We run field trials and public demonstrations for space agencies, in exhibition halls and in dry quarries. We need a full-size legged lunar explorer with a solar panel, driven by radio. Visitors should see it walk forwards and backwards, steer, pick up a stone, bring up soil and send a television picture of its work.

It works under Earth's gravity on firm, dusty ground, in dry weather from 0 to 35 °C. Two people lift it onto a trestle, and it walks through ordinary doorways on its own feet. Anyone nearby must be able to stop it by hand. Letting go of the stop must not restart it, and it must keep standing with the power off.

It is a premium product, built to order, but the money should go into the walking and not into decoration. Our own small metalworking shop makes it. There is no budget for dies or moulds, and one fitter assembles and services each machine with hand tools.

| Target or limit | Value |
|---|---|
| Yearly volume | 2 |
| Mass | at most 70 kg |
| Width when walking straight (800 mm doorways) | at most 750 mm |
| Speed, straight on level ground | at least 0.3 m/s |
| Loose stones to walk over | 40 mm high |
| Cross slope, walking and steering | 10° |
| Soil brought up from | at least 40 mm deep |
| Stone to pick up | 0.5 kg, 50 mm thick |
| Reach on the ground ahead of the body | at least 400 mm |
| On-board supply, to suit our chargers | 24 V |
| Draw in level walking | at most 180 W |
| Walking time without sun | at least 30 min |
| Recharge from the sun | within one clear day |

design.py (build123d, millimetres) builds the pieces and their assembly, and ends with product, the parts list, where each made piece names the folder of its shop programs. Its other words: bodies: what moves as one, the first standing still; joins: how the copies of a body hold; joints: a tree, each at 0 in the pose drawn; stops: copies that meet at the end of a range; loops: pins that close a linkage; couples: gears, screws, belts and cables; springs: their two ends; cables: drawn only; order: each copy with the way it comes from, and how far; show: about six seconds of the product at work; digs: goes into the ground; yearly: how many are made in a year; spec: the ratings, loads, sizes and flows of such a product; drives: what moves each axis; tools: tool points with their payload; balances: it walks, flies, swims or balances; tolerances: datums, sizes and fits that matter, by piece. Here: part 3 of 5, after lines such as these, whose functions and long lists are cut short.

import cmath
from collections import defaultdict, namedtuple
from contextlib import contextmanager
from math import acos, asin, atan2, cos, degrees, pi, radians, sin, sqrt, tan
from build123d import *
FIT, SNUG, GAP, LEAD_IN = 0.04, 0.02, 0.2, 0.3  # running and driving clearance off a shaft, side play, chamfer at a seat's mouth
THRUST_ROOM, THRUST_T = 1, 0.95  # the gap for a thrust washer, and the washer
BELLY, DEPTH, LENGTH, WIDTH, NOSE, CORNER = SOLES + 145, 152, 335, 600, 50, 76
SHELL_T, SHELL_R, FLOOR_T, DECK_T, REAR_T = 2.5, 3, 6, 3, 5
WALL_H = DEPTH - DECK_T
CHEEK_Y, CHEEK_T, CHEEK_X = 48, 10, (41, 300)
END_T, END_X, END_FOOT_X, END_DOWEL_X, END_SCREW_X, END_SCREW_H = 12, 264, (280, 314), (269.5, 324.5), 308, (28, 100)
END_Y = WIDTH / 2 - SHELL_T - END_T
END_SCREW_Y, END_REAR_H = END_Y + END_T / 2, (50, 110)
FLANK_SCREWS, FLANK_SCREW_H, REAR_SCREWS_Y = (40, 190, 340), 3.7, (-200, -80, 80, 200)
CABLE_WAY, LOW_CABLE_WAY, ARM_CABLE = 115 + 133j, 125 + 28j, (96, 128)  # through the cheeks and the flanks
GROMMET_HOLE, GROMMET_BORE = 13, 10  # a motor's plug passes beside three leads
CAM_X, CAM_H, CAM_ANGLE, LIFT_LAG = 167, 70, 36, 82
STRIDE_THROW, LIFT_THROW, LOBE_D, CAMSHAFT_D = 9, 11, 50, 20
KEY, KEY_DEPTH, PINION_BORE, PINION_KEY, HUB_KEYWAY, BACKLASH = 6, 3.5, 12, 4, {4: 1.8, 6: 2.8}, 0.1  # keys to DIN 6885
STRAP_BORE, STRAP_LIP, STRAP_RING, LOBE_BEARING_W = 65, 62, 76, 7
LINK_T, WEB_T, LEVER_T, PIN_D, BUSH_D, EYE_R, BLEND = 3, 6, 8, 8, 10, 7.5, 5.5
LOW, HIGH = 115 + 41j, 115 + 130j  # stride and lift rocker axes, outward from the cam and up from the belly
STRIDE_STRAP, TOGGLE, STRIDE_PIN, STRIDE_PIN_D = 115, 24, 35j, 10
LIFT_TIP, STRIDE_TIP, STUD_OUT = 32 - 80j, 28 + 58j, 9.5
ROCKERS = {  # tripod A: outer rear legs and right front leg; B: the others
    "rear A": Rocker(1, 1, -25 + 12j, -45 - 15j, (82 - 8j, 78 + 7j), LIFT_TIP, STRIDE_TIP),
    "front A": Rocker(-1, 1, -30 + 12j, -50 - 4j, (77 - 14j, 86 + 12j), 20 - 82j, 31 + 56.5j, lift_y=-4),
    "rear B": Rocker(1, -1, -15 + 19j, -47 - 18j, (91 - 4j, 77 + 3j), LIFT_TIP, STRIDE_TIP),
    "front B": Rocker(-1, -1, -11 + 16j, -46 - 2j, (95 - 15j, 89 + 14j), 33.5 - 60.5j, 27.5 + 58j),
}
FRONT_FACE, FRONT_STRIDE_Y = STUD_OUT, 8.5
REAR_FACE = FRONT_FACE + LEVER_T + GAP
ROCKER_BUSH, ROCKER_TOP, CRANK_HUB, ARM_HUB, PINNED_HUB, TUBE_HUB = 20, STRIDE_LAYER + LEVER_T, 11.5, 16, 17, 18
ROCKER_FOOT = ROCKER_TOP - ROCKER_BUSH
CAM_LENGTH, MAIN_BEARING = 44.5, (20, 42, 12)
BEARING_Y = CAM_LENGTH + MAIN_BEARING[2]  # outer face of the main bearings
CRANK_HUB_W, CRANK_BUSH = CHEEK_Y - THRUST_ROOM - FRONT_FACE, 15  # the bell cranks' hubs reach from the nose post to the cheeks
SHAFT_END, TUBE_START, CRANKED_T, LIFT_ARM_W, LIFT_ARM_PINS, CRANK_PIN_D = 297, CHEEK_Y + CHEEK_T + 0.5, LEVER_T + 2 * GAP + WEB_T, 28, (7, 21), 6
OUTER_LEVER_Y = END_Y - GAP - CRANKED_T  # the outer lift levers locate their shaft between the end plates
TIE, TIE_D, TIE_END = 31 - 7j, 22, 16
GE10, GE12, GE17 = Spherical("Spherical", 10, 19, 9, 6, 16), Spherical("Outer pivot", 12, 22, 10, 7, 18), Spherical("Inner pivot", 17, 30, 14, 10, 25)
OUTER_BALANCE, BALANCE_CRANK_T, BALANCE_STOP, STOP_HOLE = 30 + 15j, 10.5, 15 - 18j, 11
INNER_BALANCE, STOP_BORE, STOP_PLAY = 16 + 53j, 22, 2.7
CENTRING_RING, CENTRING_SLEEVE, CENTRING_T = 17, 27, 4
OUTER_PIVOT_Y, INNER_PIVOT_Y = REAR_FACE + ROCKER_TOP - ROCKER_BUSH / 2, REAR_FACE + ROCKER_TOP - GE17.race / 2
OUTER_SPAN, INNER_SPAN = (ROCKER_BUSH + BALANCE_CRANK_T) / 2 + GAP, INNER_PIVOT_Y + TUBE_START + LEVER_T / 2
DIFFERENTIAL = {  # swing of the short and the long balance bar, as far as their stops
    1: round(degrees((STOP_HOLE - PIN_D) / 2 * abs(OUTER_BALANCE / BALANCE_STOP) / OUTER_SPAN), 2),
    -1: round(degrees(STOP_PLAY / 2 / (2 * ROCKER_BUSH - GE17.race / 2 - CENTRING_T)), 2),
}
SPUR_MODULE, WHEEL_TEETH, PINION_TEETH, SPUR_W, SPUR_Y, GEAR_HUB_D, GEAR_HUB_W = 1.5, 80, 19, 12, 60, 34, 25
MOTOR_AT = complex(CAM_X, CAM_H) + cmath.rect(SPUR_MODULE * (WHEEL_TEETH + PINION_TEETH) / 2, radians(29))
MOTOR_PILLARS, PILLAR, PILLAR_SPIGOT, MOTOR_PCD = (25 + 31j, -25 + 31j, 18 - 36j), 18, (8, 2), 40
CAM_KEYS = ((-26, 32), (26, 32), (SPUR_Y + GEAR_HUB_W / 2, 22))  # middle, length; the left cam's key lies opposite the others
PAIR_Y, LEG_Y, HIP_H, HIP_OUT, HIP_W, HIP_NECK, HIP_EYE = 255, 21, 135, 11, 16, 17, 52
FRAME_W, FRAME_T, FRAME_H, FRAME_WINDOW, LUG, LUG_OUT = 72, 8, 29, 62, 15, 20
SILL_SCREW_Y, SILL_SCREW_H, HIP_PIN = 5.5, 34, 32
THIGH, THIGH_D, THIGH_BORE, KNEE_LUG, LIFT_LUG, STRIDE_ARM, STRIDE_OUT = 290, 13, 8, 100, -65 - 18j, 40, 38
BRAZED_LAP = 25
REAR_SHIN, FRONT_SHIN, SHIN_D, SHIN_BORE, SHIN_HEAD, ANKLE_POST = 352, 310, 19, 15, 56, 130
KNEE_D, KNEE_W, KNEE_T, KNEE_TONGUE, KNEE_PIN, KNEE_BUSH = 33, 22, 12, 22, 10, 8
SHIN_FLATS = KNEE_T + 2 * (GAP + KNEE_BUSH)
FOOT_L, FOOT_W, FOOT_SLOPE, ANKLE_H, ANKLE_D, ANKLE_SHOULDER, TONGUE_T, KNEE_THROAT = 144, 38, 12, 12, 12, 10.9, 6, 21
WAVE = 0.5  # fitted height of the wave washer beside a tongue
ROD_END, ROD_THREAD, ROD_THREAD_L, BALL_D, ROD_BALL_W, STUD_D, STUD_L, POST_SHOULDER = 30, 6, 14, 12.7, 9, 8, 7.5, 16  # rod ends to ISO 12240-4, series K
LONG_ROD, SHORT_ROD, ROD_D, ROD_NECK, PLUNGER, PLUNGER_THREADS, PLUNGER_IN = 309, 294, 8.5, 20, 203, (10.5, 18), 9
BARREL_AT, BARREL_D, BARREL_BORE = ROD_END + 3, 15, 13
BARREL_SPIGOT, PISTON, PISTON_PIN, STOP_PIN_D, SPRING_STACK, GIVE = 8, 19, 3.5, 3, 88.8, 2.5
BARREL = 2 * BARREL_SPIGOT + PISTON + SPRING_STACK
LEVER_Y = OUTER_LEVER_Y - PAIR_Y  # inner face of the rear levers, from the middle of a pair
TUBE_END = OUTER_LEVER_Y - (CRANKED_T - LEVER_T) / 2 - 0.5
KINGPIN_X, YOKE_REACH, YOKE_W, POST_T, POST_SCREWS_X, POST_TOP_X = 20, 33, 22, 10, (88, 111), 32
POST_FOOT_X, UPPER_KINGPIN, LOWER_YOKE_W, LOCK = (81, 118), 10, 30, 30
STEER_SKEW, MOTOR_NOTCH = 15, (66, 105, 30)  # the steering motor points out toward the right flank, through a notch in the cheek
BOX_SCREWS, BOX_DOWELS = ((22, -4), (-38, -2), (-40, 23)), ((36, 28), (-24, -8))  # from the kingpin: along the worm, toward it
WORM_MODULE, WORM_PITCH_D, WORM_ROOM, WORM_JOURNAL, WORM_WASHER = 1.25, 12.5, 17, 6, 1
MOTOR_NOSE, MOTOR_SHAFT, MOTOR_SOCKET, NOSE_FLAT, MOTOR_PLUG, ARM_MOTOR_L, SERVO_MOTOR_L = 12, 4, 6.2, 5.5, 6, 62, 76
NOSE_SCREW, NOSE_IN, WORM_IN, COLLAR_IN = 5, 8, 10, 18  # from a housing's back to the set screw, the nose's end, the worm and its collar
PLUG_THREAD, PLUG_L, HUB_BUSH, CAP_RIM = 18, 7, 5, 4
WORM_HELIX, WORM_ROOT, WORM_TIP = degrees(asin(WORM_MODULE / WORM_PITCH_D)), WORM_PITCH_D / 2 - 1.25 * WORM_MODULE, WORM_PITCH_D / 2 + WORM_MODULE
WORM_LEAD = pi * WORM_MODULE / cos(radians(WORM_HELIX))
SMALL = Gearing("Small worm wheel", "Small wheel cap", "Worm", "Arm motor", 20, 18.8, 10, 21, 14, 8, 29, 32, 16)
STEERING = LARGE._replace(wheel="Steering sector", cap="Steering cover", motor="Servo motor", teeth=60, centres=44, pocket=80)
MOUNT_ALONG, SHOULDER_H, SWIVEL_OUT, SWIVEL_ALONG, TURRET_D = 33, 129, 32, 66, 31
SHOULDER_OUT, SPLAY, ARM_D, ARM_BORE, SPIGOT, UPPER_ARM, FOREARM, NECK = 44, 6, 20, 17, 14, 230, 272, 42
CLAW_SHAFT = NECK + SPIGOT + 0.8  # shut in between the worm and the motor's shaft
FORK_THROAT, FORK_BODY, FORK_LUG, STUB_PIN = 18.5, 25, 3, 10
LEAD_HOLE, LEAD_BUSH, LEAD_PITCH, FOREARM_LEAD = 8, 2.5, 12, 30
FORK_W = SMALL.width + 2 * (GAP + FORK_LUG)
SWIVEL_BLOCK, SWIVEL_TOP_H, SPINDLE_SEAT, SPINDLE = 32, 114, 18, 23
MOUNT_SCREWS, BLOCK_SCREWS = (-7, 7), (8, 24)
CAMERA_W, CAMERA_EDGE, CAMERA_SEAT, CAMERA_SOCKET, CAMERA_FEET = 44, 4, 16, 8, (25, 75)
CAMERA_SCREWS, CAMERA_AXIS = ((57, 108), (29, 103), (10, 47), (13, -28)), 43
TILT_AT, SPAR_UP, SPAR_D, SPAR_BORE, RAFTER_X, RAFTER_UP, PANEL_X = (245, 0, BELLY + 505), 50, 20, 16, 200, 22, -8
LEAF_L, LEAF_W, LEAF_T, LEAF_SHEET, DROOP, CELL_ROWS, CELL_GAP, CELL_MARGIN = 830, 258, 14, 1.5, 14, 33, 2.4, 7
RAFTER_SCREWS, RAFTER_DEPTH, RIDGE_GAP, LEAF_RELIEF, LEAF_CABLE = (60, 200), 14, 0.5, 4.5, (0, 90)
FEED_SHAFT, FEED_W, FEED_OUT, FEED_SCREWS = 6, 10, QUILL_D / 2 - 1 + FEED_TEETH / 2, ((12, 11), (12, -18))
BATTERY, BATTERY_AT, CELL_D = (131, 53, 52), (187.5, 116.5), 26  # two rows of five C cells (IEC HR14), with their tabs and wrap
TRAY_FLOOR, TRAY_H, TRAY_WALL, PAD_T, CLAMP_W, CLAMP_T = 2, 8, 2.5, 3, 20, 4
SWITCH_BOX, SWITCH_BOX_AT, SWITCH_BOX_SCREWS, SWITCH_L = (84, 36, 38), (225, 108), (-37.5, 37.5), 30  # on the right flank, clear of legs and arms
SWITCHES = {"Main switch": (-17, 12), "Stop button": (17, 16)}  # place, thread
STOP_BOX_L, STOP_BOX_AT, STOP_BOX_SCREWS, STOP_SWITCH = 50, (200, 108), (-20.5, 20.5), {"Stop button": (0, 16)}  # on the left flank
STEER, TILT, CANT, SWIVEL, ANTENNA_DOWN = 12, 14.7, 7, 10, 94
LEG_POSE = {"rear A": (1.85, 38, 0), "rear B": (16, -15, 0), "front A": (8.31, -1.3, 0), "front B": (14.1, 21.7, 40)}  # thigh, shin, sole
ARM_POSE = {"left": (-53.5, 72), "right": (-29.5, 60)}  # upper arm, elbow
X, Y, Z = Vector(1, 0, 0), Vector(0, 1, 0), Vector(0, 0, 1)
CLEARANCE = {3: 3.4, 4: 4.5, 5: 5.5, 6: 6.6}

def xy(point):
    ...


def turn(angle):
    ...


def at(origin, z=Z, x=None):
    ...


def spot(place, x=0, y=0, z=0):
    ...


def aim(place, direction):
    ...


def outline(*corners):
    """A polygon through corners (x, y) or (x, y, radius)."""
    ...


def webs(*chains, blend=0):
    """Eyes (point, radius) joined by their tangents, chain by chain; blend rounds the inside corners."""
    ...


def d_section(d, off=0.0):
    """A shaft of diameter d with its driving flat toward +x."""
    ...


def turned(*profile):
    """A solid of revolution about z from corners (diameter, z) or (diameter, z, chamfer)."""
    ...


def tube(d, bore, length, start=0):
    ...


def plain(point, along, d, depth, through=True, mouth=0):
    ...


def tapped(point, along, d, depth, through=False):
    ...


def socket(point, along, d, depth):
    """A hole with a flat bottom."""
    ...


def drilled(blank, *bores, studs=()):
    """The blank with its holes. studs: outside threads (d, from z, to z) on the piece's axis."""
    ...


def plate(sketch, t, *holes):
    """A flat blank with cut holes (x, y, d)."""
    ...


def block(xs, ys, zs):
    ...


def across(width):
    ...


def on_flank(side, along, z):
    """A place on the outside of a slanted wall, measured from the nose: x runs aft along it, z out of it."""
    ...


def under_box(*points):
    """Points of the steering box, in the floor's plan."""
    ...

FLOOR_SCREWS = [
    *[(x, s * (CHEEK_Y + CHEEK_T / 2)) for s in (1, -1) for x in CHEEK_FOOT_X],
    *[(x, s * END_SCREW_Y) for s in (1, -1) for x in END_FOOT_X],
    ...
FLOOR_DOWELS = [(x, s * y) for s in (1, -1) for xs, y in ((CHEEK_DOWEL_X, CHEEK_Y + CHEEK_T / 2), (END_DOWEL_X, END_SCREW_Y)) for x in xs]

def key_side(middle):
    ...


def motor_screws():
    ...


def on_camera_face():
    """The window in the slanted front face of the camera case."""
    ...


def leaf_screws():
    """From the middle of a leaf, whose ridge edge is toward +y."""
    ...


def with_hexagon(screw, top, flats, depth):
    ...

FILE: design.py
def countersunk_screw(d, length):
    return with_hexagon(turned((0, -length), (d, -length, 0.4), (d, -0.62 * d), (2.24 * d, 0), (0, 0)), 0, 0.6 * d, 0.44 * d)


def set_screw(d, length):
    return with_hexagon(turned((0, -length), (d, -length, 0.4), (d, 0), (0, 0)), 0, d / 2, d / 2)


def shoulder_screw(d, shoulder, size, length, head, high):
    body = turned((0, -shoulder - length), (size, -shoulder - length, 0.5), (size, -shoulder), (d - FIT, -shoulder), (d - FIT, 0), (head, 0, 0.6), (head, high, 0.4), (0, high))
    return drilled(with_hexagon(body, high, d / 2, high - 0.5), studs=[(size, -shoulder, -shoulder - length)])


def hexagon(flats, length, bore=0):
    with BuildPart() as part:
        with BuildSketch():
            RegularPolygon(flats / 2, 6, major_radius=False)
        extrude(amount=length)
        if bore:
            Hole(bore / 2)
    return part.part


def standoff(length):
    with BuildPart() as part:
        add(hexagon(5.5, length))
        add(tube(3, 0, 6, -6))
    return drilled(part.part, tapped((0, 0, length), -Z, 3, 7.5, True), studs=[(3, 0, -6)])


def e_clip(groove, outside, t):
    with BuildPart() as part:
        add(tube(outside, groove, t))
        add(block((0, outside), across(0.85 * groove), (0, t)), mode=Mode.SUBTRACT)
    return part.part


def parallel_key(length):
    with BuildPart() as part:
        with BuildSketch():
            SlotOverall(length, KEY)
        extrude(amount=KEY)
    return part.part


def bush(bore, outside, length):
    return tube(outside, bore + FIT, length)


def inner_ring(bore, outside, width):
    return tube(round(bore + 0.317 * (outside - bore), 1), bore, width)


def outer_ring(bore, outside, width):
    return tube(outside, bore + 0.32 * (outside - bore) + 0.1, width)


def ball(d, width, bore):
    """A spherical bearing's inner ring; the bore lies along z."""
    with BuildPart() as part:
        Sphere(d / 2)
        Box(d + 1, d + 1, width, mode=Mode.INTERSECT)
        Hole(bore / 2)
    return part.part


def spherical_ball(size):
    return ball(size.ball, size.width, size.bore)


def spherical_race(size):
    with BuildPart() as part:
        Cylinder(size.outside / 2, size.race)
        Sphere(size.ball / 2 + 0.06, mode=Mode.SUBTRACT)
    return part.part


def rod_eye(d, width, shank):
    """The eye of a rod end; its shank lies along z and the ball's axis along y."""
    with BuildPart() as part:
        extrude(Plane.XZ * webs([(0, d / 2), (13j, 3)]), width / 2, both=True)
        add(turned((0, 11), (width - 0.4, 11), (shank, ROD_END - ROD_THREAD_L - 0.5), (shank, ROD_END), (0, ROD_END)))
        Sphere(BALL_D / 2 + 0.06, rotation=(90, 0, 0), mode=Mode.SUBTRACT)
    return drilled(part.part, tapped((0, 0, ROD_END), -Z, ROD_THREAD, ROD_THREAD_L, True))


def make_ball_stud():
    """The ball is at the origin and the thread along +z."""
    # Ball joints that swing 38 degrees are ordered to these sizes, which are no catalogue's
    collar, end = STUD_OUT - 2, STUD_OUT + STUD_L
    with BuildPart() as part:
        Sphere(BALL_D / 2)
        split(bisect_by=Plane.XY.offset(-5.3))
        add(turned((0, 0), (7, 0), (7, collar - 0.5), (STUD_D, collar), (STUD_D, end, 0.5), (0, end)))
        with Locations((0, 0, collar)):
            add(hexagon(11, 2))
    return drilled(part.part, studs=[(STUD_D, STUD_OUT, end)])


def gearmotor(d, length):
    """Gearhead, motor and encoder in one can, with its lead's round micro plug; z = 0 is the end of its nose."""
    # Ordered with a flatted clamping nose in place of the catalogue's screw flange
    gears, back = -8 - 0.45 * length, -length - 8
    nose = (0, -6), (8.1, -6), (8.1, -3.8), (4.1, -3.8), (4.1, 0), (MOTOR_NOSE - FIT, 0, 0.4), (MOTOR_NOSE - FIT, -8)
    can = (d, -8), (d, gears), (d - 0.6, gears), (d - 0.6, -length), (d - 2, -length), (d - 2, back)
    with BuildPart() as part:
        add(turned(*nose, *can, (MOTOR_PLUG, back), (MOTOR_PLUG, back - MOTOR_PLUG), (0, back - MOTOR_PLUG)))
        add(block((NOSE_FLAT, d), across(d), (-8, 0)), mode=Mode.SUBTRACT)
    return part.part


def motor_shaft(d, length):
    with BuildPart() as part:
        add(turned((0, -5.9), (8, -5.9), (8, -3.9), (d, -3.9), (d, 0.1), (0, 0.1)))
        extrude(d_section(d, SNUG), length)
    return part.part


def make_walking_motor():
    case = turned((0, -10), (12.1, -10), (12.1, 3), (25 - FIT, 3), (25 - FIT, 0), (52, 0, 1), (52, -65), (45, -65), (45, -132), (40, -132), (40, -150, 2), (0, -150))
    return drilled(case, *[tapped((x, y, 0), -Z, 4, 9) for x, y in motor_screws()])


def make_walking_motor_shaft():
    reach = CHEEK_Y + CHEEK_T + PILLAR + WEB_T - SPUR_Y
    with BuildPart() as part:
        add(tube(PINION_BORE - SNUG, 0, reach + 9.9, -9.9))
        add(block((0, 7.5), (-2, 2), (reach - SPUR_W, reach)))
    return part.part


def make_feed_motor():
    """x runs across and y up; the motor hangs from its worm gearbox."""
    with BuildPart() as part:
        extrude(outline((-16, -31, 2), (16, -31, 2), (16, 15, 2), (-16, 15, 2)), -22)
        with BuildSketch(Plane((0, -31, -12.5), z_dir=-Y)):
            Circle(12.2)
        extrude(amount=30)
    return drilled(part.part, socket((0, 0, 0), -Z, 8.1, 6), *[plain((x, y, 0), -Z, CLEARANCE[3], 22) for x, y in FEED_SCREWS])


def make_battery():
    with BuildPart() as part:
        with BuildSketch():
            RectangleRounded(*BATTERY[:2], CELL_D / 2)
        extrude(amount=BATTERY[2])
    return part.part


def make_battery_pad():
    return block(across(BATTERY[0] - 10), across(CLAMP_W), (-PAD_T, 0))


def make_tv_camera():
    """A vidicon camera with its lens toward -y."""
    with BuildPart() as part:
        add(block(across(28), (12, 88), across(2 * CAMERA_SEAT)))
        with BuildSketch(Plane.XZ.offset(-12)):
            Circle(11)
        extrude(amount=26)
    return drilled(part.part, *[tapped((0, y, -CAMERA_SEAT), Z, 3, 6, True) for y in CAMERA_FEET])


def make_honeycomb_core():
    depth = LEAF_T - LEAF_SHEET - 1.5
    blank = block(across(LEAF_L - 2 * LEAF_RELIEF), across(LEAF_W - 2 * LEAF_RELIEF), (0, depth))
    return drilled(blank, plain((*LEAF_CABLE, 0), Z, LEAD_HOLE, depth), *[tapped((x, y, 0), Z, 4, depth, True) for x, y in leaf_screws()])


def make_cell_array():
    """Rows of shingled silicon cells between two bus strips."""
    length, width = LEAF_L - 2 * CELL_MARGIN, LEAF_W - 2 * CELL_MARGIN
    with BuildPart() as part:
        with BuildSketch():
            Rectangle(length, width)
            with GridLocations((length + CELL_GAP) / CELL_ROWS, 0, CELL_ROWS - 1, 1):
                Rectangle(CELL_GAP, width - 2, mode=Mode.SUBTRACT)
        extrude(amount=0.5)
    return part.part


def make_stop_button():
    body = turned((0, 20), (24, 20), (30, 16), (30, 11), (14, 11), (14, 4), (22, 4), (22, 0), (16, 0), (16, -12), (14.5, -12), (14.5, -SWITCH_L), (0, -SWITCH_L))
    return drilled(body, studs=[(16, 0, -12)])


def make_main_switch():
    body = turned((0, 20), (5, 20, 1), (3, 6), (12, 6), (12, 2), (17, 2), (17, 0), (12, 0), (12, -12), (10.5, -12), (10.5, -SWITCH_L), (0, -SWITCH_L))
    return drilled(body, studs=[(12, 0, -12)])


def panel_nut(d, flats):
    return drilled(hexagon(flats, 3), tapped((0, 0, 0), Z, d, 3, True))


def make_radio():
    return plate(outline((0, 0, 3), (56, 0, 3), (56, 34, 3), (0, 34, 3)), 60)


def make_spar_plug():
    return turned((0, -8), (SPAR_BORE + 0.4, -8, 0.5), (SPAR_BORE + 0.4, 0), (SPAR_D, 0), (SPAR_D, 2, 0.8), (0, 2))


def grommet(wall):
    rim = GROMMET_HOLE + 3
    return turned((GROMMET_BORE, -1), (rim, -1), (rim, 0), (GROMMET_HOLE, 0), (GROMMET_HOLE, wall), (rim, wall), (rim, wall + 1), (GROMMET_BORE, wall + 1))


def rivet(d, grip):
    """Round-headed, as set."""
    head, high = 0.875 * d, 0.6 * d
    with BuildPart() as part:
        with BuildSketch(Plane.XZ):
            add(outline((0, high), (head, high, high - 0.1), (head, 0), (d / 2, 0), (d / 2, -grip), (head, -grip), (head, -grip - high, high - 0.1), (0, -grip - high)))
        revolve(axis=Axis.Z)
    return part.part


# ---------------------------------------------------------------- putting it together
PLACES, BODIES, THREADS = defaultdict(list), defaultdict(list, frame=[]), {}
JOINS, JOINTS, LOOPS, COUPLES, DRIVES, SPRINGS, STOPS, TOOLS, ORDER = [], [], [], [], [], [], [], [], [[]]
MARKS = {"ankles": [], "boards": []}  # places that the harness passes


def numbers(vector):
    return [round(v, 5) for v in vector]


def step(name, way, travel, together):
    """way: where it comes from, or its moves from its place outward."""
    how = {"path": [numbers(move) for move in way]} if isinstance(way, list) else {"from": numbers(way), "travel": travel}
    if together:
        ORDER[-1][-1]["put"].append(name)
    else:
        ORDER[-1].append({"put": [name], **(how if ORDER[-1] else {})})


def put(piece, place, body, way=None, travel=40, together=False, **joins):
    """Places the next copy of a piece. It comes in along its own z, unless way says otherwise."""
    PLACES[piece].append(place)
    name = f"{piece}-{len(PLACES[piece])}"
    BODIES[body].append(name)
    for kind, others in joins.items():
        JOINS.extend([name, other, kind] for other in ([others] if isinstance(others, str) else others))
    step(name, aim(place, Z) if way is None else way, travel, together)
    return name


def put_all(piece, places, body="frame", **how):
    return [put(piece, place, body, together=k > 0, **how) for k, place in enumerate(places)]


@contextmanager
def aside(name, way, travel=60, together=False):
    """What is put inside is built on the bench, and then goes in as one."""
    ORDER.append([])
    yield
    steps = ORDER.pop()
    ORDER[-1].insert(len(ORDER[-1]) - together, {"group": name, "steps": steps})
    step("@" + name, way, travel, together)


def joint(name, on, moves, point, axis, kind="hinge", **more):
    JOINTS.append({"name": name, "type": kind, "on": on, "moves": moves, "at": numbers(point), "axis": numbers(axis), **more})


def loop(first, second, point, axis=None, **more):
    LOOPS.append({"between": [first, second], "at": numbers(point), **({"type": "ball"} if axis is None else {"axis": numbers(axis)}), **more})


def drive(name, by, rated, peak, speed, **more):
    DRIVES.append({"joint": name, "by": list(by), "rated": rated, "peak": peak, "speed": speed, **more})


def bearing(name, place, inner_body, outer_body, way=None, inner=(), outer=()):
    """The two rings of a ball bearing: one is pressed on inner, the other slips into outer with retaining compound."""
    return put(name + " inner", place, inner_body, way, press=inner), put(name + " outer", place, outer_body, together=True, glue=outer)


def body_point(point, y):
    return Vector(point.real, y, BELLY + point.imag)


def meet(a, ra, b, rb):
    """Where links of length ra from a and rb from b meet, left of the line from a to b."""
    d = abs(b - a)
    along = (ra * ra - rb * rb + d * d) / (2 * d)
    return a + (b - a) / d * complex(along, sqrt(ra * ra - along * along))


def heading(point):
    return degrees(cmath.phase(point))


def rod_frame(start, end, axis):
    """z runs from start to end, and y as near as it can to axis."""
    along = (end - start).normalized()
    return at(start, along, axis.cross(along))

class Linkage:
    """One rocker pair with its straps and toggle, at the cam's angle."""

    def __init__(self, name):
        self.name, self.rocker = name, ROCKERS[name]
        r = self.rocker
        self.face = REAR_FACE if r.end > 0 else FRONT_FACE
        lobe = lambda throw: complex(r.end * r.side * throw.real, CAM_H + r.side * throw.imag)
        self.stride_lobe, self.lift_lobe = lobe(STRIDE_THROW * turn(CAM_ANGLE)), lobe(LIFT_THROW * turn(CAM_ANGLE - LIFT_LAG))
        self.pin = meet(self.stride_lobe, STRIDE_STRAP, LOW, abs(STRIDE_PIN))
        self.stride = heading((self.pin - LOW) / STRIDE_PIN)
        self.anchor = LOW + r.anchor * turn(self.stride)
        self.lower = meet(self.lift_lobe, abs(r.prongs[0]), self.anchor, TOGGLE)
        self.strap = heading((self.lower - self.lift_lobe) / r.prongs[0])
        self.upper = self.lift_lobe + r.prongs[1] * turn(self.strap)
        self.crank = meet(self.upper, TOGGLE, HIGH, abs(r.crank))
        self.lift = heading((self.crank - HIGH) / r.crank)
        self.stride_tip, self.lift_tip = LOW + r.stride_tip * turn(self.stride), HIGH + r.lift_tip * turn(self.lift)

    def point(self, p, y):
        return Vector(CAM_X + self.rocker.end * p.real, y, BELLY + p.imag)

    def way(self, angle):
        return Vector(self.rocker.end * cos(radians(angle)), 0, sin(radians(angle)))

    def flat(self, p, angle, y, t):
        """A flat piece of thickness t with its middle at y."""
        return at(self.point(p, y), Y * -self.rocker.end, self.way(angle)) * Pos(0, 0, -t / 2)

    def layer(self, p, z=0, angle=0):
        """A place among the rocker's layers; z runs away from the body's middle."""
        end, side = self.rocker.end, self.rocker.side
        return at(self.point(p, side * (self.face + z)), Y * side, self.way(angle) * -end * side)

    def cranked(self, y, side):
        return at(self.point(HIGH, y), Y * side, self.way(heading(HIGH - self.lift_tip)).cross(Y * side))


class Leg:
    """A leg in its pose. pair: right 1, left -1 or front 0; way: the side of the pair that it is on."""

    def __init__(self, pair, way):
        self.k = k = LINKAGES[("rear " if pair else "front ") + ("A" if way == (pair or 1) else "B")]
        self.name = f"{SIDES[pair]} rear {'outer' if way == pair else 'inner'}" if pair else f"{SIDES[way]} front"
        self.frame, self.carrier = (at((LENGTH, pair * PAIR_Y, BELLY), X, Y), "frame") if pair else (YOKE * at((YOKE_REACH, 0, 0), X, Y), "yoke")
        self.out, self.side, self.stud_way = aim(self.frame, Z), aim(self.frame, X * way * k.rocker.end), Y * way
        thigh_angle, shin_angle, _ = LEG_POSE[k.name]
        self.thigh = at(spot(self.frame, 0, HIP_H, HIP_OUT) + self.side * LEG_Y, self.out.cross(Z), self.out) * Rot(0, 0, thigh_angle)
        self.shin = at(spot(self.thigh, THIGH), Z, self.out) * Rot(0, -shin_angle, 0)
        lift_y = pair * PAIR_Y + way * (LEVER_Y - STUD_OUT if pair else k.rocker.lift_y)
        stride_y, stride_lever = (lift_y, f"{k.name} {SIDES[pair]} stride shaft") if pair else (way * FRONT_STRIDE_Y, k.name + " stride rocker")
        self.lift = Rod(spot(self.thigh, *xy(THIGH + LIFT_LUG)), k.point(k.lift_tip, lift_y), self.name + " plunger", k.name + " lift rocker")
        self.stride = Rod(spot(self.shin, z=-STRIDE_ARM) + self.side * STRIDE_OUT, k.point(k.stride_tip, stride_y), self.name + " stride rod", stride_lever)

    def fit_ball_joint(self, rod):
        """It is screwed into its lever on the bench."""
        put("Ball joint stud", at(rod.inner, self.stud_way, X), rod.lever, -self.stud_way, 20)
        put("Ball joint socket", rod_frame(rod.inner, rod.outer, self.stud_way), rod.body, together=True)


Rod = namedtuple("Rod", "outer inner body lever")  # its balls, and the two bodies that meet at the inner one
SIDES = {1: "right", -1: "left"}
YOKE = Pos(KINGPIN_X, 0, BELLY) * Rot(0, 0, 180 + STEER)
LINKAGES = {name: Linkage(name) for name in ROCKERS}
LEGS = {(pair, way): Leg(pair, way) for pair in (1, -1, 0) for way in SIDES}


def fit_straps(cam, kind, first, second):
    """Two straps go on a lobe one after the other, with a shim between their bearings' inner rings."""
    side = first.rocker.side
    way = Y * -first.rocker.end * side
    for k in (first, second):
        if kind == "lift":
            piece = {"rear A": "Outer", "rear B": "Inner", "front A": "Right", "front B": "Left"}[k.name] + " lift strap"
            lobe, angle, y, eyes, liner = k.lift_lobe, k.strap, k.face, (k.lower, k.upper), "Bush 8x10x8"
        else:
            piece, lobe, angle, y, eyes, liner = "Stride strap", k.stride_lobe, heading(k.pin - k.stride_lobe), k.face + ROCKER_TOP + GAP, [k.pin], "Bush 10x12x8"
        body, middle = f"{k.name} {kind} strap", side * (y + LEVER_T / 2)
        place = at(k.point(lobe, middle), Y * -k.rocker.end * side, k.way(angle)) * Pos(0, 0, -LEVER_T / 2)
        with aside(body, way, 25):
            ring = put(piece, place, body)
            bearing("Lobe bearing", place * Pos(0, 0, LEVER_T - LOBE_BEARING_W), "camshaft", body, inner=cam, outer=ring)
            put_all(liner, [k.flat(p, 0, middle, LEVER_T) for p in eyes], body, press=ring)
        if k is first:
            put("Lobe shim", place * Pos(0, 0, LEVER_T), "camshaft")
        joint(body, "camshaft", body, k.point(lobe, middle), Y)


def fit_rockers(k):
    side, stride, lift = k.rocker.side, k.name + " stride rocker", k.name + " lift rocker"
    out, leg = Y * side, LEGS[0, side]
    if k.rocker.end < 0:
        piece, liner, hubs = SIDES[side].title() + " {} bell crank", "Bush 14x16x15", [[CRANK_HUB_W - CRANK_BUSH, 0]] * 2
    elif side > 0:
        piece, liner, hubs = "Outer {} arm", "Bush 22x25x20", ([], [ROCKER_FOOT])
    else:
        piece, liner, hubs = "Inner {} arm", "Bush 22x25x20", [[top - ROCKER_BUSH, top - 2 * ROCKER_BUSH] for top in (LEVER_T, ROCKER_TOP)]
    for kind, body, axis, angle, eye, rod, way, bushes in zip(("lift", "stride"), (lift, stride), (HIGH, LOW), (k.lift, k.stride), (k.crank, k.anchor), (leg.lift, leg.stride), (-out, out), hubs):
        with aside(body, way, 50):
            arm = put(piece.format(kind), k.layer(axis, 0, angle), body)
            put("Bush 8x10x8", k.layer(eye), body, -out, press=arm)
            for z, end in zip(bushes, (out, -out)):
                put(liner, k.layer(axis, z), body, end, press=arm)
            if k.rocker.end < 0:
                leg.fit_ball_joint(rod)
        joint(body, "frame", body, k.layer(axis, LEVER_T / 2).position, Y)
    loop(stride, k.name + " stride strap", k.layer(k.pin, ROCKER_TOP + GAP + LEVER_T / 2).position, Y)


def fit_toggle(k):
    out = Y * k.rocker.side
    for which, root, knee, on in (("lower", k.anchor, k.lower, "stride"), ("upper", k.crank, k.upper, "lift")):
        body = f"{k.name} {which} toggle"
        link = lambda z, way: at(k.layer(root, z).position, way, k.way(heading(knee - root)))
        outer = put("Toggle link", link(LEVER_T + GAP, out), body, [k.way(180) * 6, out * 40])
        pins = put_all("Toggle pin", [k.layer(p, LEVER_T / 2) for p in (root, knee)], body, way=-out, travel=15, stake=outer)
        put("Toggle link", link(-GAP, -out), body, travel=15, stake=pins)
        joint(body, f"{k.name} {on} rocker", body, k.layer(root, LEVER_T / 2).position, Y)
        loop(body, k.name + " lift strap", k.layer(knee, LEVER_T / 2).position, Y)


def fit_cam(tripod):
    """A cam with its four straps, its toggles and its rockers."""
    front, rear = LINKAGES["front " + tripod], LINKAGES["rear " + tripod]
    side = front.rocker.side
    lobes = put(SIDES[side].title() + " cam", at((CAM_X, 0, BELLY + CAM_H), Y * side, rear.way(CAM_ANGLE - LIFT_LAG) * side), "camshaft")
    fit_straps(lobes, "lift", rear, front)
    for k in (front, rear):
        fit_rockers(k)
        fit_toggle(k)
    fit_straps(lobes, "stride", front, rear)
    fit_balance_bar(rear)


def balance_cranks(k):
    """The cranks at the ends of a balance bar: side, place of the middle, body."""
    middle, span = (OUTER_PIVOT_Y, OUTER_SPAN) if k.rocker.side > 0 else (-INNER_PIVOT_Y, INNER_SPAN)
    return [(s, middle + s * span, f"{k.name} {word} stride shaft") for s, word in SIDES.items()]


def balance_point(k):
    return LOW + (OUTER_BALANCE if k.rocker.side > 0 else INNER_BALANCE) * turn(k.stride)


def spherical(k, y, body, eye, size=GE10, way=-Y):
    place, bar = at(k.point(balance_point(k), y), way), "Short balance bar-1" if k.rocker.side > 0 else "Long balance bar-1"
    put(size.name + " race", place, body, press=eye)
    put(size.name + " ball", place, k.name + " balance bar", together=True, press=bar)


def fit_balance_bar(k):
    """The differential: in a turn one rear leg's step lengthens as the other's shortens. Rubber centres it, and steel stops it."""
    side, rocker, body, point = k.rocker.side, k.name + " stride rocker", k.name + " balance bar", balance_point(k)
    arm, piece, pivot, middle = ("Outer stride arm-1", "Short balance bar", GE12, OUTER_PIVOT_Y) if side > 0 else ("Inner stride arm-1", "Long balance bar", GE17, -INNER_PIVOT_Y)
    spherical(k, middle, rocker, arm, pivot, Y * side)
    stop = [put(piece, at(k.point(point, middle), Y), body, travel=150), arm]
    if side > 0:
        stop[0] = put("Hardened dowel 8x40", k.flat(LOW + BALANCE_STOP * turn(k.stride), 0, middle, 40), rocker, Y, press=arm)
    else:
        put("Centring sleeve", k.layer(point, ROCKER_FOOT - ROCKER_BUSH), rocker, Y, 80, glue=arm)
    radial = k.way(heading(point - LOW))
    # The cranks' arcs draw the bar toward their shafts, by 0.15 at most: the play of two bearings and two bushes
    joint(k.name + " differential", rocker, body, k.point(point, middle), radial, "turn-slide", range={"turn": [-DIFFERENTIAL[side], DIFFERENTIAL[side]]})
    for s, y, shaft in balance_cranks(k):
        if side > 0:
            place = k.flat(LOW, k.stride, y, BALANCE_CRANK_T)
            with aside(shaft + " crank", Y * s, 14):
                stop[1] = put("Outer balance crank", place, shaft)
                spherical(k, y, shaft, stop[1])
                put("Centring ring", place * Pos(*xy(BALANCE_STOP), BALANCE_CRANK_T - CENTRING_T), shaft, glue=stop[1])
        joint(shaft, "frame", shaft, k.point(LOW, s * (PAIR_Y - LEVER_Y)), Y)
        loop(body, shaft, k.point(point, y), radial, type="slot", along=numbers(Y))  # a ball, whose sideways travel the shaft's end float takes up
    STOPS.extend({"joint": k.name + " differential.turn", "at": s * DIFFERENTIAL[side], "between": stop} for s in SIDES)


def cross_pin(place, body, shaft, d=PIN_D, beyond=()):
    """Driven in from +x of its place; beyond: the rest of its way out."""
    put(f"Spring pin {d}x32", place * at((-16, 0, 0), X), body, [aim(place, X) * 34, *beyond], press=shaft)


def fit_stride_shafts():
    """They are pinned on the bench, where a punch reaches their cranks."""
    a = LINKAGES["rear A"]
    for s, y, body in balance_cranks(a):
        shaft = put(SIDES[s].title() + " stride shaft", a.flat(LOW, a.stride, 0, 0), body, Y * s, 340)
        cross_pin(a.flat(LOW, a.stride + 180, y, 0), body, shaft, CRANK_PIN_D, [Z * -60])


def fit_torque_tubes(s, y_inner, inner):
    """The levers are silver-soldered on in a jig."""
    b, leg, out = LINKAGES["rear B"], LEGS[s, -s], Y * s
    for axis, body, start in ((HIGH, "rear B lift rocker", TUBE_START), (LOW, inner, abs(y_inner) - LEVER_T / 2)):
        with aside(f"{body} tube {s:+}", out, 250, together=axis == LOW):
            sleeve = put("Long torque tube" if start < TUBE_START + 1 else "Short torque tube", at(b.point(axis, s * start), out), body)
            if axis == HIGH:
                put("Tie crank", b.flat(HIGH, b.lift, s * (start + LEVER_T / 2), LEVER_T), body, -out, solder=sleeve)
                put("Inner lift lever", b.cranked(s * (PAIR_Y - LEVER_Y), -s), body, out, 60, solder=sleeve)
                leg.fit_ball_joint(leg.lift)
            else:
                crank = put("Inner balance crank", b.flat(LOW, b.stride, y_inner, LEVER_T), body, -out, solder=sleeve)
                put("Inner stride lever", b.flat(LOW, b.stride, s * (PAIR_Y - LEVER_Y - LEVER_T / 2), LEVER_T), body, out, 60, solder=sleeve)
                spherical(b, y_inner, body, crank)
                leg.fit_ball_joint(leg.stride)
            put("Bush 22x25x20", at(b.point(axis, s * (start + ROCKER_BUSH)), -out), body, press=sleeve)
            put("Bush 22x25x20", at(b.point(axis, s * (TUBE_END - ROCKER_BUSH)), out), body, press=sleeve)


def end_washer(place, body):
    put("Camshaft washer", place, body)
    put("Button screw M5x16", place * Pos(0, 0, 3), body)


def fit_cross_shafts():
    """Shafts drive the outer rear legs, and tubes that turn on them the inner ones."""
    a, b = LINKAGES["rear A"], LINKAGES["rear B"]
    lift = "rear A lift rocker"
    lift_shaft = put("Lift shaft", a.flat(HIGH, a.lift, 0, 0), lift, Y, 600)
    for z in LIFT_ARM_PINS:
        cross_pin(a.flat(HIGH, a.lift + 90, REAR_FACE + z, 0), lift, lift_shaft)
    tie = HIGH + TIE * turn(b.lift)
    put("Tie bar", at(b.point(tie, 0), Y), "rear B lift rocker", travel=150, glue="Inner lift arm-1")
    for s, y_inner, inner in balance_cranks(b):
        out, leg = Y * s, LEGS[s, s]
        fit_torque_tubes(s, y_inner, inner)
        end_washer(at(b.point(tie, s * (TUBE_START + LEVER_T)), out), "rear B lift rocker")
        levers = (
            ("Outer stride lever", a.flat(LOW, a.stride, s * (OUTER_LEVER_Y + LEVER_T / 2), LEVER_T), LEVER_T, leg.stride, SIDES[s].title() + " stride shaft-1"),
            ("Outer lift lever", a.cranked(s * OUTER_LEVER_Y, s), CRANKED_T, leg.lift, lift_shaft),
        )
        for piece, place, t, rod, shaft in levers:
            with aside(f"{piece.lower()} {s:+}", out):
                put(piece, place, rod.lever)
                leg.fit_ball_joint(rod)
            cross_pin(place * Pos(0, 0, t / 2), rod.lever, shaft)
        fit_bulkhead("End plate", s, END_Y, END_T)


def floor_screws(points):
    put_all("Button screw M5x16", [at((x, y, BELLY), -Z) for x, y in points])


def fit_bulkhead(piece, s, y, t):
    middle = s * (y + t / 2)
    with aside(f"{piece.lower()} {s:+}", Y * s, SHAFT_END + 20 - y):
        wall = put(piece, at((0, middle + t / 2, BELLY), -Y, X), "frame")
        put_all("Bush 22x25x10", [at(body_point(CAM_X + axis, middle - 5), Y) for axis in (LOW, HIGH)], press=wall)
    put_all("Dowel 5x16", [Pos(*p, BELLY) for p in FLOOR_DOWELS if p[1] == middle], way=-Z, press="Floor-1")
    floor_screws([p for p in FLOOR_SCREWS if p[1] == middle])


def fit_walking_drive():
    key_way = LINKAGES["rear A"].way(CAM_ANGLE - LIFT_LAG)
    shaft = at((CAM_X, 0, BELLY + CAM_H), Y, key_way)
    key = lambda middle, length: put(f"Key 6x6x{length}", shaft * at(key_side(middle) * (CAMSHAFT_D / 2 - KEY_DEPTH) + Z * middle, key_side(middle), Z), "camshaft", travel=10, press="Camshaft-1")
    on_axles = lambda y, s: [at((CAM_X - axis.real, s * y, BELLY + axis.imag), Y * s) for axis in (LOW, HIGH)]
    joint("walk", "frame", "camshaft", shaft.position, Y)
    with aside("cam unit", Z, 160):
        put("Camshaft", shaft, "camshaft")
        for seat in CAM_KEYS[:2]:
            key(*seat)
        for tripod, s in (("A", 1), ("B", -1)):
            with aside("cam " + tripod, Y * s, 150):
                fit_cam(tripod)
            bearing("Main bearing", shaft * at((0, 0, s * CAM_LENGTH), Z * s), "camshaft", "frame", inner="Camshaft-1", outer=SIDES[s].title() + " cheek-1")
            if s > 0:
                put_all("Axle washer", on_axles(FRONT_FACE - THRUST_ROOM, 1), way=-Y)
                put("Nose post", at((0, 0, BELLY), -Y, X), "frame", -Y)
                put_all("Axle washer", on_axles(FRONT_FACE - THRUST_ROOM, -1))
        put_all("Bell crank axle", on_axles(0, 1), travel=2 * CHEEK_Y)
        for s in (1, -1):
            put_all("Axle washer", on_axles(CHEEK_Y - THRUST_T, s))
        fit_stride_shafts()
    floor_screws([(x, 0) for x in POST_SCREWS_X])
    for piece, s in (("Right cheek", 1), ("Left cheek", -1)):
        fit_bulkhead(piece, s, CHEEK_Y, CHEEK_T)
    put("Gear spacer", shaft * Pos(0, 0, BEARING_Y), "camshaft")
    key(*CAM_KEYS[2])
    wheel = put("Cam gear", shaft * Pos(0, 0, SPUR_Y), "camshaft")
    for s, y in ((1, SPUR_Y + GEAR_HUB_W), (-1, BEARING_Y)):
        end_washer(shaft * at((0, 0, s * y), Z * s), "camshaft")
    line, pitch = heading(MOTOR_AT - complex(CAM_X, CAM_H)), 360 / WHEEL_TEETH
    mesh = line + 180 + ((line - CAM_ANGLE + LIFT_LAG) % pitch - pitch / 2) * WHEEL_TEETH / PINION_TEETH
    face = CHEEK_Y + CHEEK_T + PILLAR + WEB_T
    mount, rotor = at(body_point(MOTOR_AT, face), -Y, X), at(body_point(MOTOR_AT, face), -Y, LINKAGES["rear A"].way(mesh))
    put_all("Motor pillar", [mount * Pos(*xy(p), WEB_T) for p in MOTOR_PILLARS], way=Y)
    with aside("walking motor", Y):
        case = put("Walking motor", mount, "frame")
        spindle = put("Walking motor shaft", rotor, "walking motor", together=True)
        put("Motor plate", mount, "frame")
        put_all("Countersunk screw M4x12", [mount * Pos(x, y, WEB_T) for x, y in motor_screws()])
        pinion = put("Motor pinion", rotor * Pos(0, 0, face - SPUR_Y - SPUR_W), "walking motor", glue=spindle)  # slides on over the key, with retaining compound
    put_all("Cap screw M5x35", [at(spot(mount, *xy(p)), Y) for p in MOTOR_PILLARS])
    joint("walking motor", "frame", "walking motor", mount.position, Y)
    COUPLES.append({"follows": "walking motor", "drive": "walk", "ratio": -WHEEL_TEETH / PINION_TEETH, "between": [pinion, wheel]})
    drive("walk", (case, spindle), 22, 30, 300, brake=True)  # 0.26 N m at 5500 rpm, 0.35 at the 10 A limit, through 26:1 and 80:19 at 78%; level ground asks 10 to 16 N m


def fit_worm_drive(name, housing, head, size, angle, head_body, wheel_body):
    """Fills a worm housing whose wheel stands at angle, and gives the place of the worm."""
    rotor, washer = name + " worm", head * at((COLLAR_IN - size.back - 0.1 - WORM_WASHER, 0, size.centres), X)
    hub_bush = lambda way, seat: put(f"Bush {size.hub}x{size.hub + 2}x{HUB_BUSH}", head * at(way * (size.width / 2 - GAP - HUB_BUSH), way), head_body, press=seat)
    hub_bush(-Y, housing)
    put("Bush 8x10x6", washer * Pos(0, 0, -6), head_body, travel=70, press=housing)
    put("Worm washer", washer, head_body, travel=70)
    place = head * at((0, 0, size.centres), X, -Z) * Rot(0, 0, -size.teeth * (angle + 90))
    screw = put(size.worm, place, rotor, travel=70)
    put("Thrust plug", head * at((size.front - PLUG_L + 0.1, 0, size.centres), X), head_body)
    wheel = put(size.wheel, head * Rot(0, angle, 0) * at((0, 0, 0), Y, X), wheel_body, travel=25)
    ORDER[-1][-1].update(lead=round(size.teeth * WORM_LEAD / tan(radians(WORM_HELIX))), at=numbers(head.position))
    with aside(name + " cap", aim(head, Y), 20):
        if size is STEERING:
            hub_bush(Y, put(size.cap, head, head_body, glue=housing))
        else:
            hub_bush(Y, put(size.cap, head * at((0, 0, 0), Y), head_body, press=housing))
    COUPLES.append({"follows": rotor, "drive": name, "ratio": -size.teeth, "between": [screw, wheel]})
    return place


def fit_gearmotor(kind, place, flat, body, rotor):
    """flat: the way from its nose to the set screw."""
    return put(kind, at(place.position, aim(place, Z), flat), body, aim(place, -Z)), put(kind + " shaft", place, rotor, together=True)


def nose_screw_way(size):
    return Z if size is SMALL else Y


def fit_worm_axis(name, piece, head, size, angle, head_body, wheel_body, rated, peak):
    rotor = fit_worm_drive(name, put(piece, head, head_body), head, size, angle, head_body, wheel_body)
    motor = fit_gearmotor(size.motor, rotor * Pos(0, 0, NOSE_IN - size.back), aim(head, nose_screw_way(size)), head_body, name + " worm")
    drive(name, motor, rated, peak, 7 if size is STEERING else 15)  # worm and gearhead hold without power
    joint(name + " worm", head_body, name + " worm", rotor.position, aim(head, X))


def nose_screw(head, size, body):
    way, (piece, length) = nose_screw_way(size), ("Set screw M3x4", 4) if size is SMALL else ("Set screw M5x6", 6)
    put(piece, head * Pos(NOSE_SCREW - size.back, 0, size.centres) * at(way * (NOSE_FLAT + length), way), body)


def fit_steering():
    """The lift rods pull the yoke down and the foot pushes it up, with 200 N each way: a thrust washer lies at each tongue."""
    box = Pos(KINGPIN_X, 0, BELLY + FLOOR_T + STEERING.width / 2) * Rot(0, 0, -STEER_SKEW) * at((0, 0, 0), X, -Y)
    # The centre of mass stays 47 inside the ankles at 20 degrees, and 18 at full lock. At full speed the stride moves the load by 32,
    # so past 20 degrees the controller walks at a third of it (4 instead of 32), and only while the tilt sensor reads level ground.
    # A cross slope of 10 degrees takes another 47, so there it steers by 10 degrees at most, also at a third: 68 - 47 - 4 = 17
    joint("steer", "frame", "yoke", spot(YOKE, z=WALL_H / 2), -Z, range=[STEER - LOCK, STEER + LOCK])
    put_all("Dowel 5x16", [Pos(*p, BELLY) for p in under_box(*BOX_DOWELS)], way=-Z, press="Floor-1")
    with aside("steering box", Z):
        fit_worm_axis("steer", "Steering box", box, STEERING, -STEER, "frame", "yoke", 30, 40)  # 1.5 N m at the driver's limit of 0.6 A, through 60:1 at 45%; the front foot stays put and the nose swings
        nose_screw(box, STEERING, "frame")
    floor_screws(under_box(*BOX_SCREWS))
    seat = YOKE * Pos(0, 0, SILL_SCREW_H - LEVER_T / 2)
    put("Lower thrust washer", seat * Pos(0, 0, -THRUST_T), "yoke")
    with aside("lower tongue", Z):
        put("Kingpin", seat * at((0, 0, LEVER_T), -Z, X), "yoke", Z, glue=put("Lower tongue", seat, "yoke"))


def fit_upper_kingpin():
    top = HIP_H + LEVER_T / 2
    put("Bush 10x12x7", YOKE * Pos(0, 0, top + THRUST_ROOM), "frame", press="Nose post-1")
    put("Thrust washer", YOKE * Pos(0, 0, top), "yoke", -X)
    put("Hardened dowel 10x16", YOKE * Pos(0, 0, top - LEVER_T), "yoke", press=put("Upper tongue", YOKE * Pos(0, 0, top - LEVER_T), "yoke", -X))


def fit_rod_end(rod, place, side, leg_body, body):
    """The rod's outer end; the rod is then screwed into the ball joint on its lever."""
    put("Rod end", place, body, aim(place, -Z), 20)
    put("Rod end ball", at(rod.outer, side), leg_body, together=True)
    joint(body, leg_body, body, rod.outer, aim(place, Z), "ball")
    loop(rod.body, rod.lever, rod.inner)


def fit_lift_rod(leg):
    """The robot's weight pulls with up to 1690 N at the front; at the rear with 930 N going straight and 1470 N at full lock.
    The springs give only when the foot meets an obstacle: from 1715 to 2670 N, to three quarters of their height."""
    name, place = leg.name, rod_frame(leg.lift.outer, leg.lift.inner, leg.side)
    barrel_body, plunger_body, back = name + " lift rod", leg.lift.body, aim(place, -Z)
    along = lambda z: place * Pos(0, 0, BARREL_AT + z)
    with aside(barrel_body, back):
        barrel = put("Spring barrel", along(0), barrel_body)
        put("Barrel gland", along(BARREL), barrel_body, crimp=barrel)
        stack = put("Spring stack", along(BARREL_SPIGOT + PISTON), barrel_body, back, BARREL)
        with aside(plunger_body, back, 280):
            piston = put("Piston", along(BARREL_SPIGOT), plunger_body)
            put("Long plunger" if leg.k.name == "front A" else "Plunger", along(BARREL_SPIGOT + PISTON - PLUNGER_IN), plunger_body)
        stop = put("Hardened dowel 3x16", along(BARREL_SPIGOT + PISTON_PIN) * at((-8, 0, 0), X), plunger_body, press=piston)
        seat = put("Barrel plug", along(0), barrel_body, back, crimp=barrel)
        fit_rod_end(leg.lift, place, leg.side, name + " thigh", barrel_body)
    joint(name + " lift spring", barrel_body, plunger_body, along(BARREL / 2).position, -back, "slide", range=[0, GIVE])
    STOPS.extend({"joint": name + " lift spring", "at": end, "between": pair} for end, pair in ((0, [piston, seat]), (GIVE, [stop, barrel])))
    SPRINGS.append({"copy": stack, "from": [barrel_body, numbers(along(BARREL - BARREL_SPIGOT).position)], "to": [plunger_body, numbers(along(BARREL_SPIGOT + PISTON).position)]})


def fit_stride_rod(leg):
    rod = leg.stride
    place, length = rod_frame(rod.outer, rod.inner, leg.side), (rod.inner - rod.outer).length
    piece, bar = ("Short stride rod", SHORT_ROD) if leg.k.name == "rear B" else ("Long stride rod", LONG_ROD)
    with aside(rod.body, aim(place, -Z)):
        put(piece, place * Pos(0, 0, (length - bar) / 2), rod.body)
        put("Lock nut", place * Pos(0, 0, ROD_END), rod.body, aim(place, -Z), 20)
        fit_rod_end(rod, place, leg.side, leg.name + " shin", rod.body)


def fit_leg(leg):
    """Thigh and shin are silver-soldered in a jig, below the steel's tempering heat."""
    name, out, side, thigh, shin, end = leg.name, leg.out, leg.side, leg.thigh, leg.shin, leg.k.rocker.end
    _, shin_angle, sole = LEG_POSE[leg.k.name]
    shin_tube, shin_length = ("Rear shin tube", REAR_SHIN) if end > 0 else ("Front shin tube", FRONT_SHIN)
    thigh_body, shin_body, foot_body = name + " thigh", name + " shin", name + " foot"
    axis, hip, knee, ankle = aim(thigh, Z), thigh.position, shin.position, spot(shin, z=-shin_length)
    with aside(name + " leg", [Z * 40, out * 80, Z * 50, out * 400]):
        with aside(thigh_body, Z):
            eye = put("Hip eye", thigh, thigh_body)
            spar = put("Thigh tube", thigh * at((HIP_EYE - BRAZED_LAP, 0, 0), X), thigh_body, solder=eye)
            lug = put("Knee lug", thigh * Pos(THIGH, 0, 0), thigh_body, aim(thigh, X), solder=spar)
            for way in (side, -side):
                put("Bush 8x10x8", at(hip, way), thigh_body, press=eye)
        with aside(shin_body, aim(shin, -Z)):
            spar = put(shin_tube, shin * Pos(0, 0, ANKLE_POST - shin_length), shin_body)
            head = put("Shin head", shin, shin_body, solder=spar)
            post = put("Ankle post", shin * Pos(0, 0, -shin_length), shin_body, aim(shin, -Z), solder=spar)
            for way in (side, -side):
                put("Bush 10x12x8", at(knee + way * (KNEE_T / 2 + GAP), way), shin_body, press=head)
            put("Stride post", at(spot(shin, z=-STRIDE_ARM) + side * SHIN_FLATS / 2, side), shin_body, press=head)
        knee_pin = at(knee + side * (SHIN_FLATS / 2 + GAP), -side, -Z)
        put("Knee pin", knee_pin, thigh_body, side, press=lug)
        put("Clip 7", knee_pin * Pos(0, 0, SHIN_FLATS + 2 * GAP), thigh_body, Z, 25)
        pad = at(ankle, Z, out * end) * Rot(0, sole, 0)
        foot = put("Foot", pad, foot_body, aim(shin, -Z))
        washer = put("Wave washer", pad * at((0, -TONGUE_T / 2 - FIT - WAVE, 0), Y), foot_body, aim(pad, -Z))
        put("Dowel 6x36", at(ankle - side * 18, side), foot_body, press=foot)
    put("Hardened dowel 8x32", at(hip + side * (FRAME_W / 2 - LEG_Y - HIP_PIN), side), leg.carrier, press=f"Hip frame-{len(PLACES['Hip frame'])}")
    put("Hardened dowel 6x16", at(leg.lift.outer - side * HIP_W / 2, side), thigh_body, travel=17, press=lug)
    put("Shoulder screw", at(leg.stride.outer + side * ROD_BALL_W / 2, side), shin_body)
    upright = shin_angle - sole
    joint(name + " ankle", shin_body, foot_body, ankle, axis, range=[upright - 45, upright + 45], holds_by=[washer, post])
    MARKS["ankles"].append((name, shin * Pos(0, 0, -shin_length) * Rot(0, 0, 90 - 90 * end), pad))


def fit_legs():
    for pair in (1, -1, 0):
        legs = [LEGS[pair, way] for way in ((-pair, pair) if pair else SIDES)]
        frame, carrier = legs[0].frame, legs[0].carrier
        put("Hip frame", frame, carrier)
        put_all("Cap screw M4x12" if pair else "Cap screw M4x16", [frame * Pos(x, SILL_SCREW_H, FRAME_T) for x in across(2 * SILL_SCREW_Y)], carrier)
        put("Cap screw M5x25" if pair else "Cap screw M5x30", frame * Pos(0, HIP_H, LUG_OUT), carrier)
        for leg in legs:
            joint(leg.name + " hip", carrier, leg.name + " thigh", leg.thigh.position, aim(leg.thigh, Z))
            joint(leg.name + " knee", leg.name + " thigh", leg.name + " shin", leg.shin.position, aim(leg.thigh, Z))
            fit_stride_rod(leg)
            fit_lift_rod(leg)
        for leg in legs:
            fit_leg(leg)


def fit_spindle(seat, housing, housing_body, spindle_piece, spindle, spindle_body):
    """A spindle with its two bearings pressed on, and its gearmotor; seat: z runs into the housing, x to its set screw."""
    out, shaft = aim(seat, -Z), spindle_piece + "-1"
    with aside(spindle_body + " spindle", out):
        spindle()
        bearing("Spindle bearing", seat, spindle_body, housing_body, inner=shaft, outer=housing)
        put("Bearing spacer", seat * Pos(0, 0, 6), spindle_body)
        bearing("Spindle bearing", seat * Pos(0, 0, 12), spindle_body, housing_body, inner=shaft, outer=housing)
    nose = lambda x: at(spot(seat, z=SWIVEL_BLOCK - 8), out, x)
    motor = put("Servo motor", nose(aim(seat, X)), housing_body, -out, 150), put("Servo motor shaft", nose(aim(PLACES[spindle_piece][0], X)), spindle_body, together=True)
    put("Set screw M5x6", seat * at((NOSE_FLAT + 6, 0, SWIVEL_BLOCK - 5), X), housing_body)
    return motor


def shoulder_face(side):
    """Where the shoulder's stub leaves its housing or turret: z outward, x ahead."""
    if side == "left":
        return Pos(on_flank(-1, MOUNT_ALONG, BELLY + SHOULDER_H).position) * Rot(0, 0, SPLAY) * at((0, -SHOULDER_OUT, 0), -Y, -X)
    return TURRET * at((0, -TURRET_D / 2, SHOULDER_H - SWIVEL_TOP_H), -Y, X)


SWITCH_WALL = Pos(0, 0, BELLY) * on_flank(1, *SWITCH_BOX_AT)
STOP_WALL = Pos(0, 0, BELLY) * on_flank(-1, *STOP_BOX_AT)
SWIVEL_WALL = on_flank(1, SWIVEL_ALONG, BELLY + SWIVEL_TOP_H)
TURRET = Pos(spot(SWIVEL_WALL, z=SWIVEL_OUT)) * Rot(0, 0, 180 - SWIVEL)


def fit_stub(side, body, holder):
    place = shoulder_face(side) * Rot(0, 0, 90 * (side == "right"))
    put("Shoulder stub", place, body)
    put("Hardened dowel 3x28", place * at((0, -14, -STUB_PIN), Y), body, press=holder)


def fit_shell():
    """With the robot on a trestle and the leads unplugged from the boards, the shell comes off downward, past the legs."""
    with aside("shell", [X * -14.5, Z * -175]):
        put("Shell", Pos(0, 0, BELLY), "frame")
        inside = lambda wall: at(spot(wall, z=-SHELL_T), aim(wall, -Z))
        housing = put("Shoulder housing", shoulder_face("left") * Rot(0, 0, 180), "frame")
        put_all("Button screw M4x8", [inside(on_flank(-1, MOUNT_ALONG, BELLY + SHOULDER_H + h)) for h in MOUNT_SCREWS])
        fit_stub("left", "frame", housing)
        with aside("swivel", aim(SWIVEL_WALL, Z)):
            seat = at(TURRET.position, Z, aim(SWIVEL_WALL, Z))
            turret = lambda: fit_stub("right", "turret", put("Shoulder turret", TURRET, "turret"))
            motor = fit_spindle(seat * Rot(180, 0, 0), put("Swivel block", seat, "frame"), "frame", "Shoulder turret", turret, "turret")
        put_all("Button screw M4x8", [inside(SWIVEL_WALL * Pos(0, h, 0)) for h in BLOCK_SCREWS])
        for s in (1, -1):
            put("Shell grommet", on_flank(s, ARM_CABLE[0], BELLY + ARM_CABLE[1]) * Pos(0, 0, -SHELL_T), "frame", travel=30)
        for box, wall, switches, screws in (("Switch box", SWITCH_WALL, SWITCHES, SWITCH_BOX_SCREWS), ("Stop box", STOP_WALL, STOP_SWITCH, STOP_BOX_SCREWS)):
            put_all("Shell grommet", [wall * Pos(x, 0, -SHELL_T) for x, _ in switches.values()])
            with aside(box.lower(), aim(wall, Z)):
                put(box, wall, "frame")
                for piece, (x, size) in switches.items():
                    put(piece, wall * Pos(x, 0, SWITCH_BOX[2]), "frame")
                    put(f"Panel nut M{size}", wall * at((x, 0, SWITCH_BOX[2] - 3), -Z), "frame")
            put_all("Button screw M4x8", [inside(wall * Pos(x, 0)) for x in screws])
    joint("camera swivel", "frame", "turret", spot(TURRET, z=-9), Z, range=[SWIVEL - 60, SWIVEL + 60])
    drive("camera swivel", motor, 2, 3, 15)
    for s in (1, -1):
        put_all("Shell screw", [on_flank(s, along, BELLY + FLANK_SCREW_H) for along in FLANK_SCREWS])
        put_all("Shell screw", [at((END_SCREW_X, s * WIDTH / 2, BELLY + h), Y * s) for h in END_SCREW_H])


def fit_rear_wall():
    place = at((LENGTH - REAR_T, 0, BELLY), X, Y)
    put("Rear wall", place, "frame")
    put_all("Button screw M3x10", [place * Pos(y, FLOOR_T / 2, REAR_T) for y in REAR_SCREWS_Y])
    put_all("Countersunk screw M4x12", [place * Pos(s * END_SCREW_Y, h, REAR_T) for s in (1, -1) for h in END_REAR_H])


def fit_joint_shaft(wheel, body, piece="Joint shaft", clip="Clip 6", width=FORK_W):
    shaft = wheel * at((0, -width / 2, 0), Y, X)
    put(piece, shaft, body, aim(shaft, -Z), 45)
    put(clip, shaft * Pos(0, 0, width + GAP), body, aim(shaft, -X), 15)

def fit_arm(side):
    """The upper arm carries both motors: its shoulder worm walks round a wheel that the stub holds still.
    The tubes sit on their spigots with medium retaining compound, and are pulled off to change a motor.
    A lead goes through its bush and grommet with the motor's round plug ahead."""
    (pitch, bend), face = ARM_POSE[side], shoulder_face(side)
    carrier, over = ("frame", 1) if side == "left" else ("turret", -1)
    upper, fore, outward = side + " upper arm", side + " forearm", aim(face, Z)
    arm = at(spot(face, z=SMALL.width / 2 + GAP), Z, aim(face, X)) * Rot(0, -pitch, 0)
    shoulder = arm * at((0, 0, 0), Z * over, -X)
    elbow = arm * at((UPPER_ARM, 0, (over + 1) * SMALL.centres), -Z, X)
    flat = aim(PLACES["Shoulder stub"][side == "right"], X)
    stub_angle = degrees(atan2(-flat.dot(aim(shoulder, Z)), flat.dot(aim(shoulder, X))))
    sleeve = lambda frame, x, z: at(spot(frame, x, 0, z), aim(frame, X), aim(frame, X).cross(outward))
    lift = -over
    joint(side + " shoulder", carrier, upper, arm.position, aim(shoulder, -Y), range=sorted(lift * (end - pitch) for end in (-90, 30)))
    joint(side + " elbow", upper, fore, elbow.position, aim(elbow, Y), range=[-bend, 150 - bend])
    with aside(upper, outward):
        with aside(side + " shoulder head", Z):
            fit_worm_axis(side + " shoulder", "Arm head", shoulder, SMALL, stub_angle, upper, carrier, 7, 10)  # 0.85 N m, and 1.2 at the limit of 0.35 A, through 20:1 at 42%
        upper_tube = put("Upper arm tube", sleeve(arm, SMALL.back - SPIGOT, over * SMALL.centres), upper, travel=90, glue=f"Arm head-{len(PLACES['Arm head'])}")
        nose_screw(shoulder, SMALL, upper)
        with aside(side + " elbow head", aim(arm, X), 90):
            fit_worm_axis(side + " elbow", "Arm head", elbow, SMALL, bend, upper, fore, 7, 10)
        JOINS.append([f"Arm head-{len(PLACES['Arm head'])}", upper_tube, "glue"])
        nose_screw(elbow, SMALL, upper)
    cap = at(spot(face, z=SMALL.width + 2 * GAP), outward, flat)
    put("Shoulder cap", cap, carrier)
    put("Set screw M3x6", cap * at(((SMALL.square - SNUG) / 2 + 6, 0, 4), X), carrier)
    fork = elbow * Rot(0, bend, 0)
    root = put("Elbow fork", fork, fore, aim(fork, X))
    fit_joint_shaft(fork, fore)
    MARKS[side] = arm * Pos(0, 0, over * SMALL.centres), fork, outward
    forearm = put("Forearm tube", sleeve(fork, FORK_BODY, 0), fore, glue=root)
    motor_leads = [(upper, upper_tube, spot(MARKS[side][0], UPPER_ARM / 2 + x)) for x in across(LEAD_PITCH)]
    for body, wall, hole in (*motor_leads, (fore, forearm, spot(fork, FORK_BODY + FOREARM_LEAD))):
        put("Lead bush", at(hole - outward * (ARM_D / 2 - LEAD_BUSH), -outward), body, travel=10, glue=wall)
    return fork, forearm


def fit_claw():
    fork, forearm = fit_arm("left")
    body, head = "left forearm", fork * Pos(FOREARM + NECK + SMALL.back, 0, -SMALL.centres)
    joint("claw", body, "claw", head.position, aim(head, Y), range=[0, 90])  # it opens 75 mm
    with aside("claw unit", aim(fork, X), 100):
        jaw = put("Lower jaw", head, body)
        rotor = fit_worm_drive("claw", jaw, head, SMALL, 0, body, "claw")
        put("Upper jaw", head, "claw", aim(head, X - Z).normalized())
        fit_joint_shaft(head, "claw")
        put("Claw shaft", rotor * Pos(0, 0, WORM_IN - SMALL.back - GAP - CLAW_SHAFT), "claw worm", aim(head, -X))
        wrist = fork * at((FOREARM, 0, 0), X, Z)
        put("Wrist", wrist, body, aim(head, -X), 50, glue=[jaw, forearm])
        nose_screw(head, SMALL, body)
        drive("claw", fit_gearmotor(SMALL.motor, rotor * Pos(0, 0, NOSE_IN - SPIGOT - NECK - SMALL.back), aim(wrist, X), body, "claw worm"), 2, 6, 15)  # the driver's limit of 0.21 A
    put("Set screw M3x4", wrist * at((NOSE_FLAT + 4, 0, -9), X), body)
    joint("claw worm", body, "claw worm", rotor.position, aim(head, X))
    TOOLS.append({"on": jaw, "at": numbers(spot(head, 28, 0, 24)), "payload_kg": 0.5})


def fit_camera():
    fork, forearm = fit_arm("right")
    body, case = "right forearm", fork * at((FOREARM - CAMERA_SOCKET - 1, 0, 0), Y, X)
    with aside("camera", aim(fork, X)):
        shell = put("Camera case", case, body)
        put("TV camera", case * Pos(CAMERA_AXIS, 0, 0), body)
        put_all("Camera screw", [case * at((CAMERA_AXIS, y, -CAMERA_W / 2), -Z) for y in CAMERA_FEET], body)
        put("Camera cover", case * Pos(0, 0, CAMERA_W / 2 - 2), body)
        put_all("Button screw M3x8", [case * Pos(x, y, CAMERA_W / 2) for x, y in CAMERA_SCREWS], body)
        put("Lens hood", case * on_camera_face(), body, glue=shell)
    JOINS.append([shell, forearm, "glue"])
    MARKS["camera"] = case
    TOOLS.append({"on": shell, "at": numbers((case * on_camera_face()).position), "payload_kg": 0})
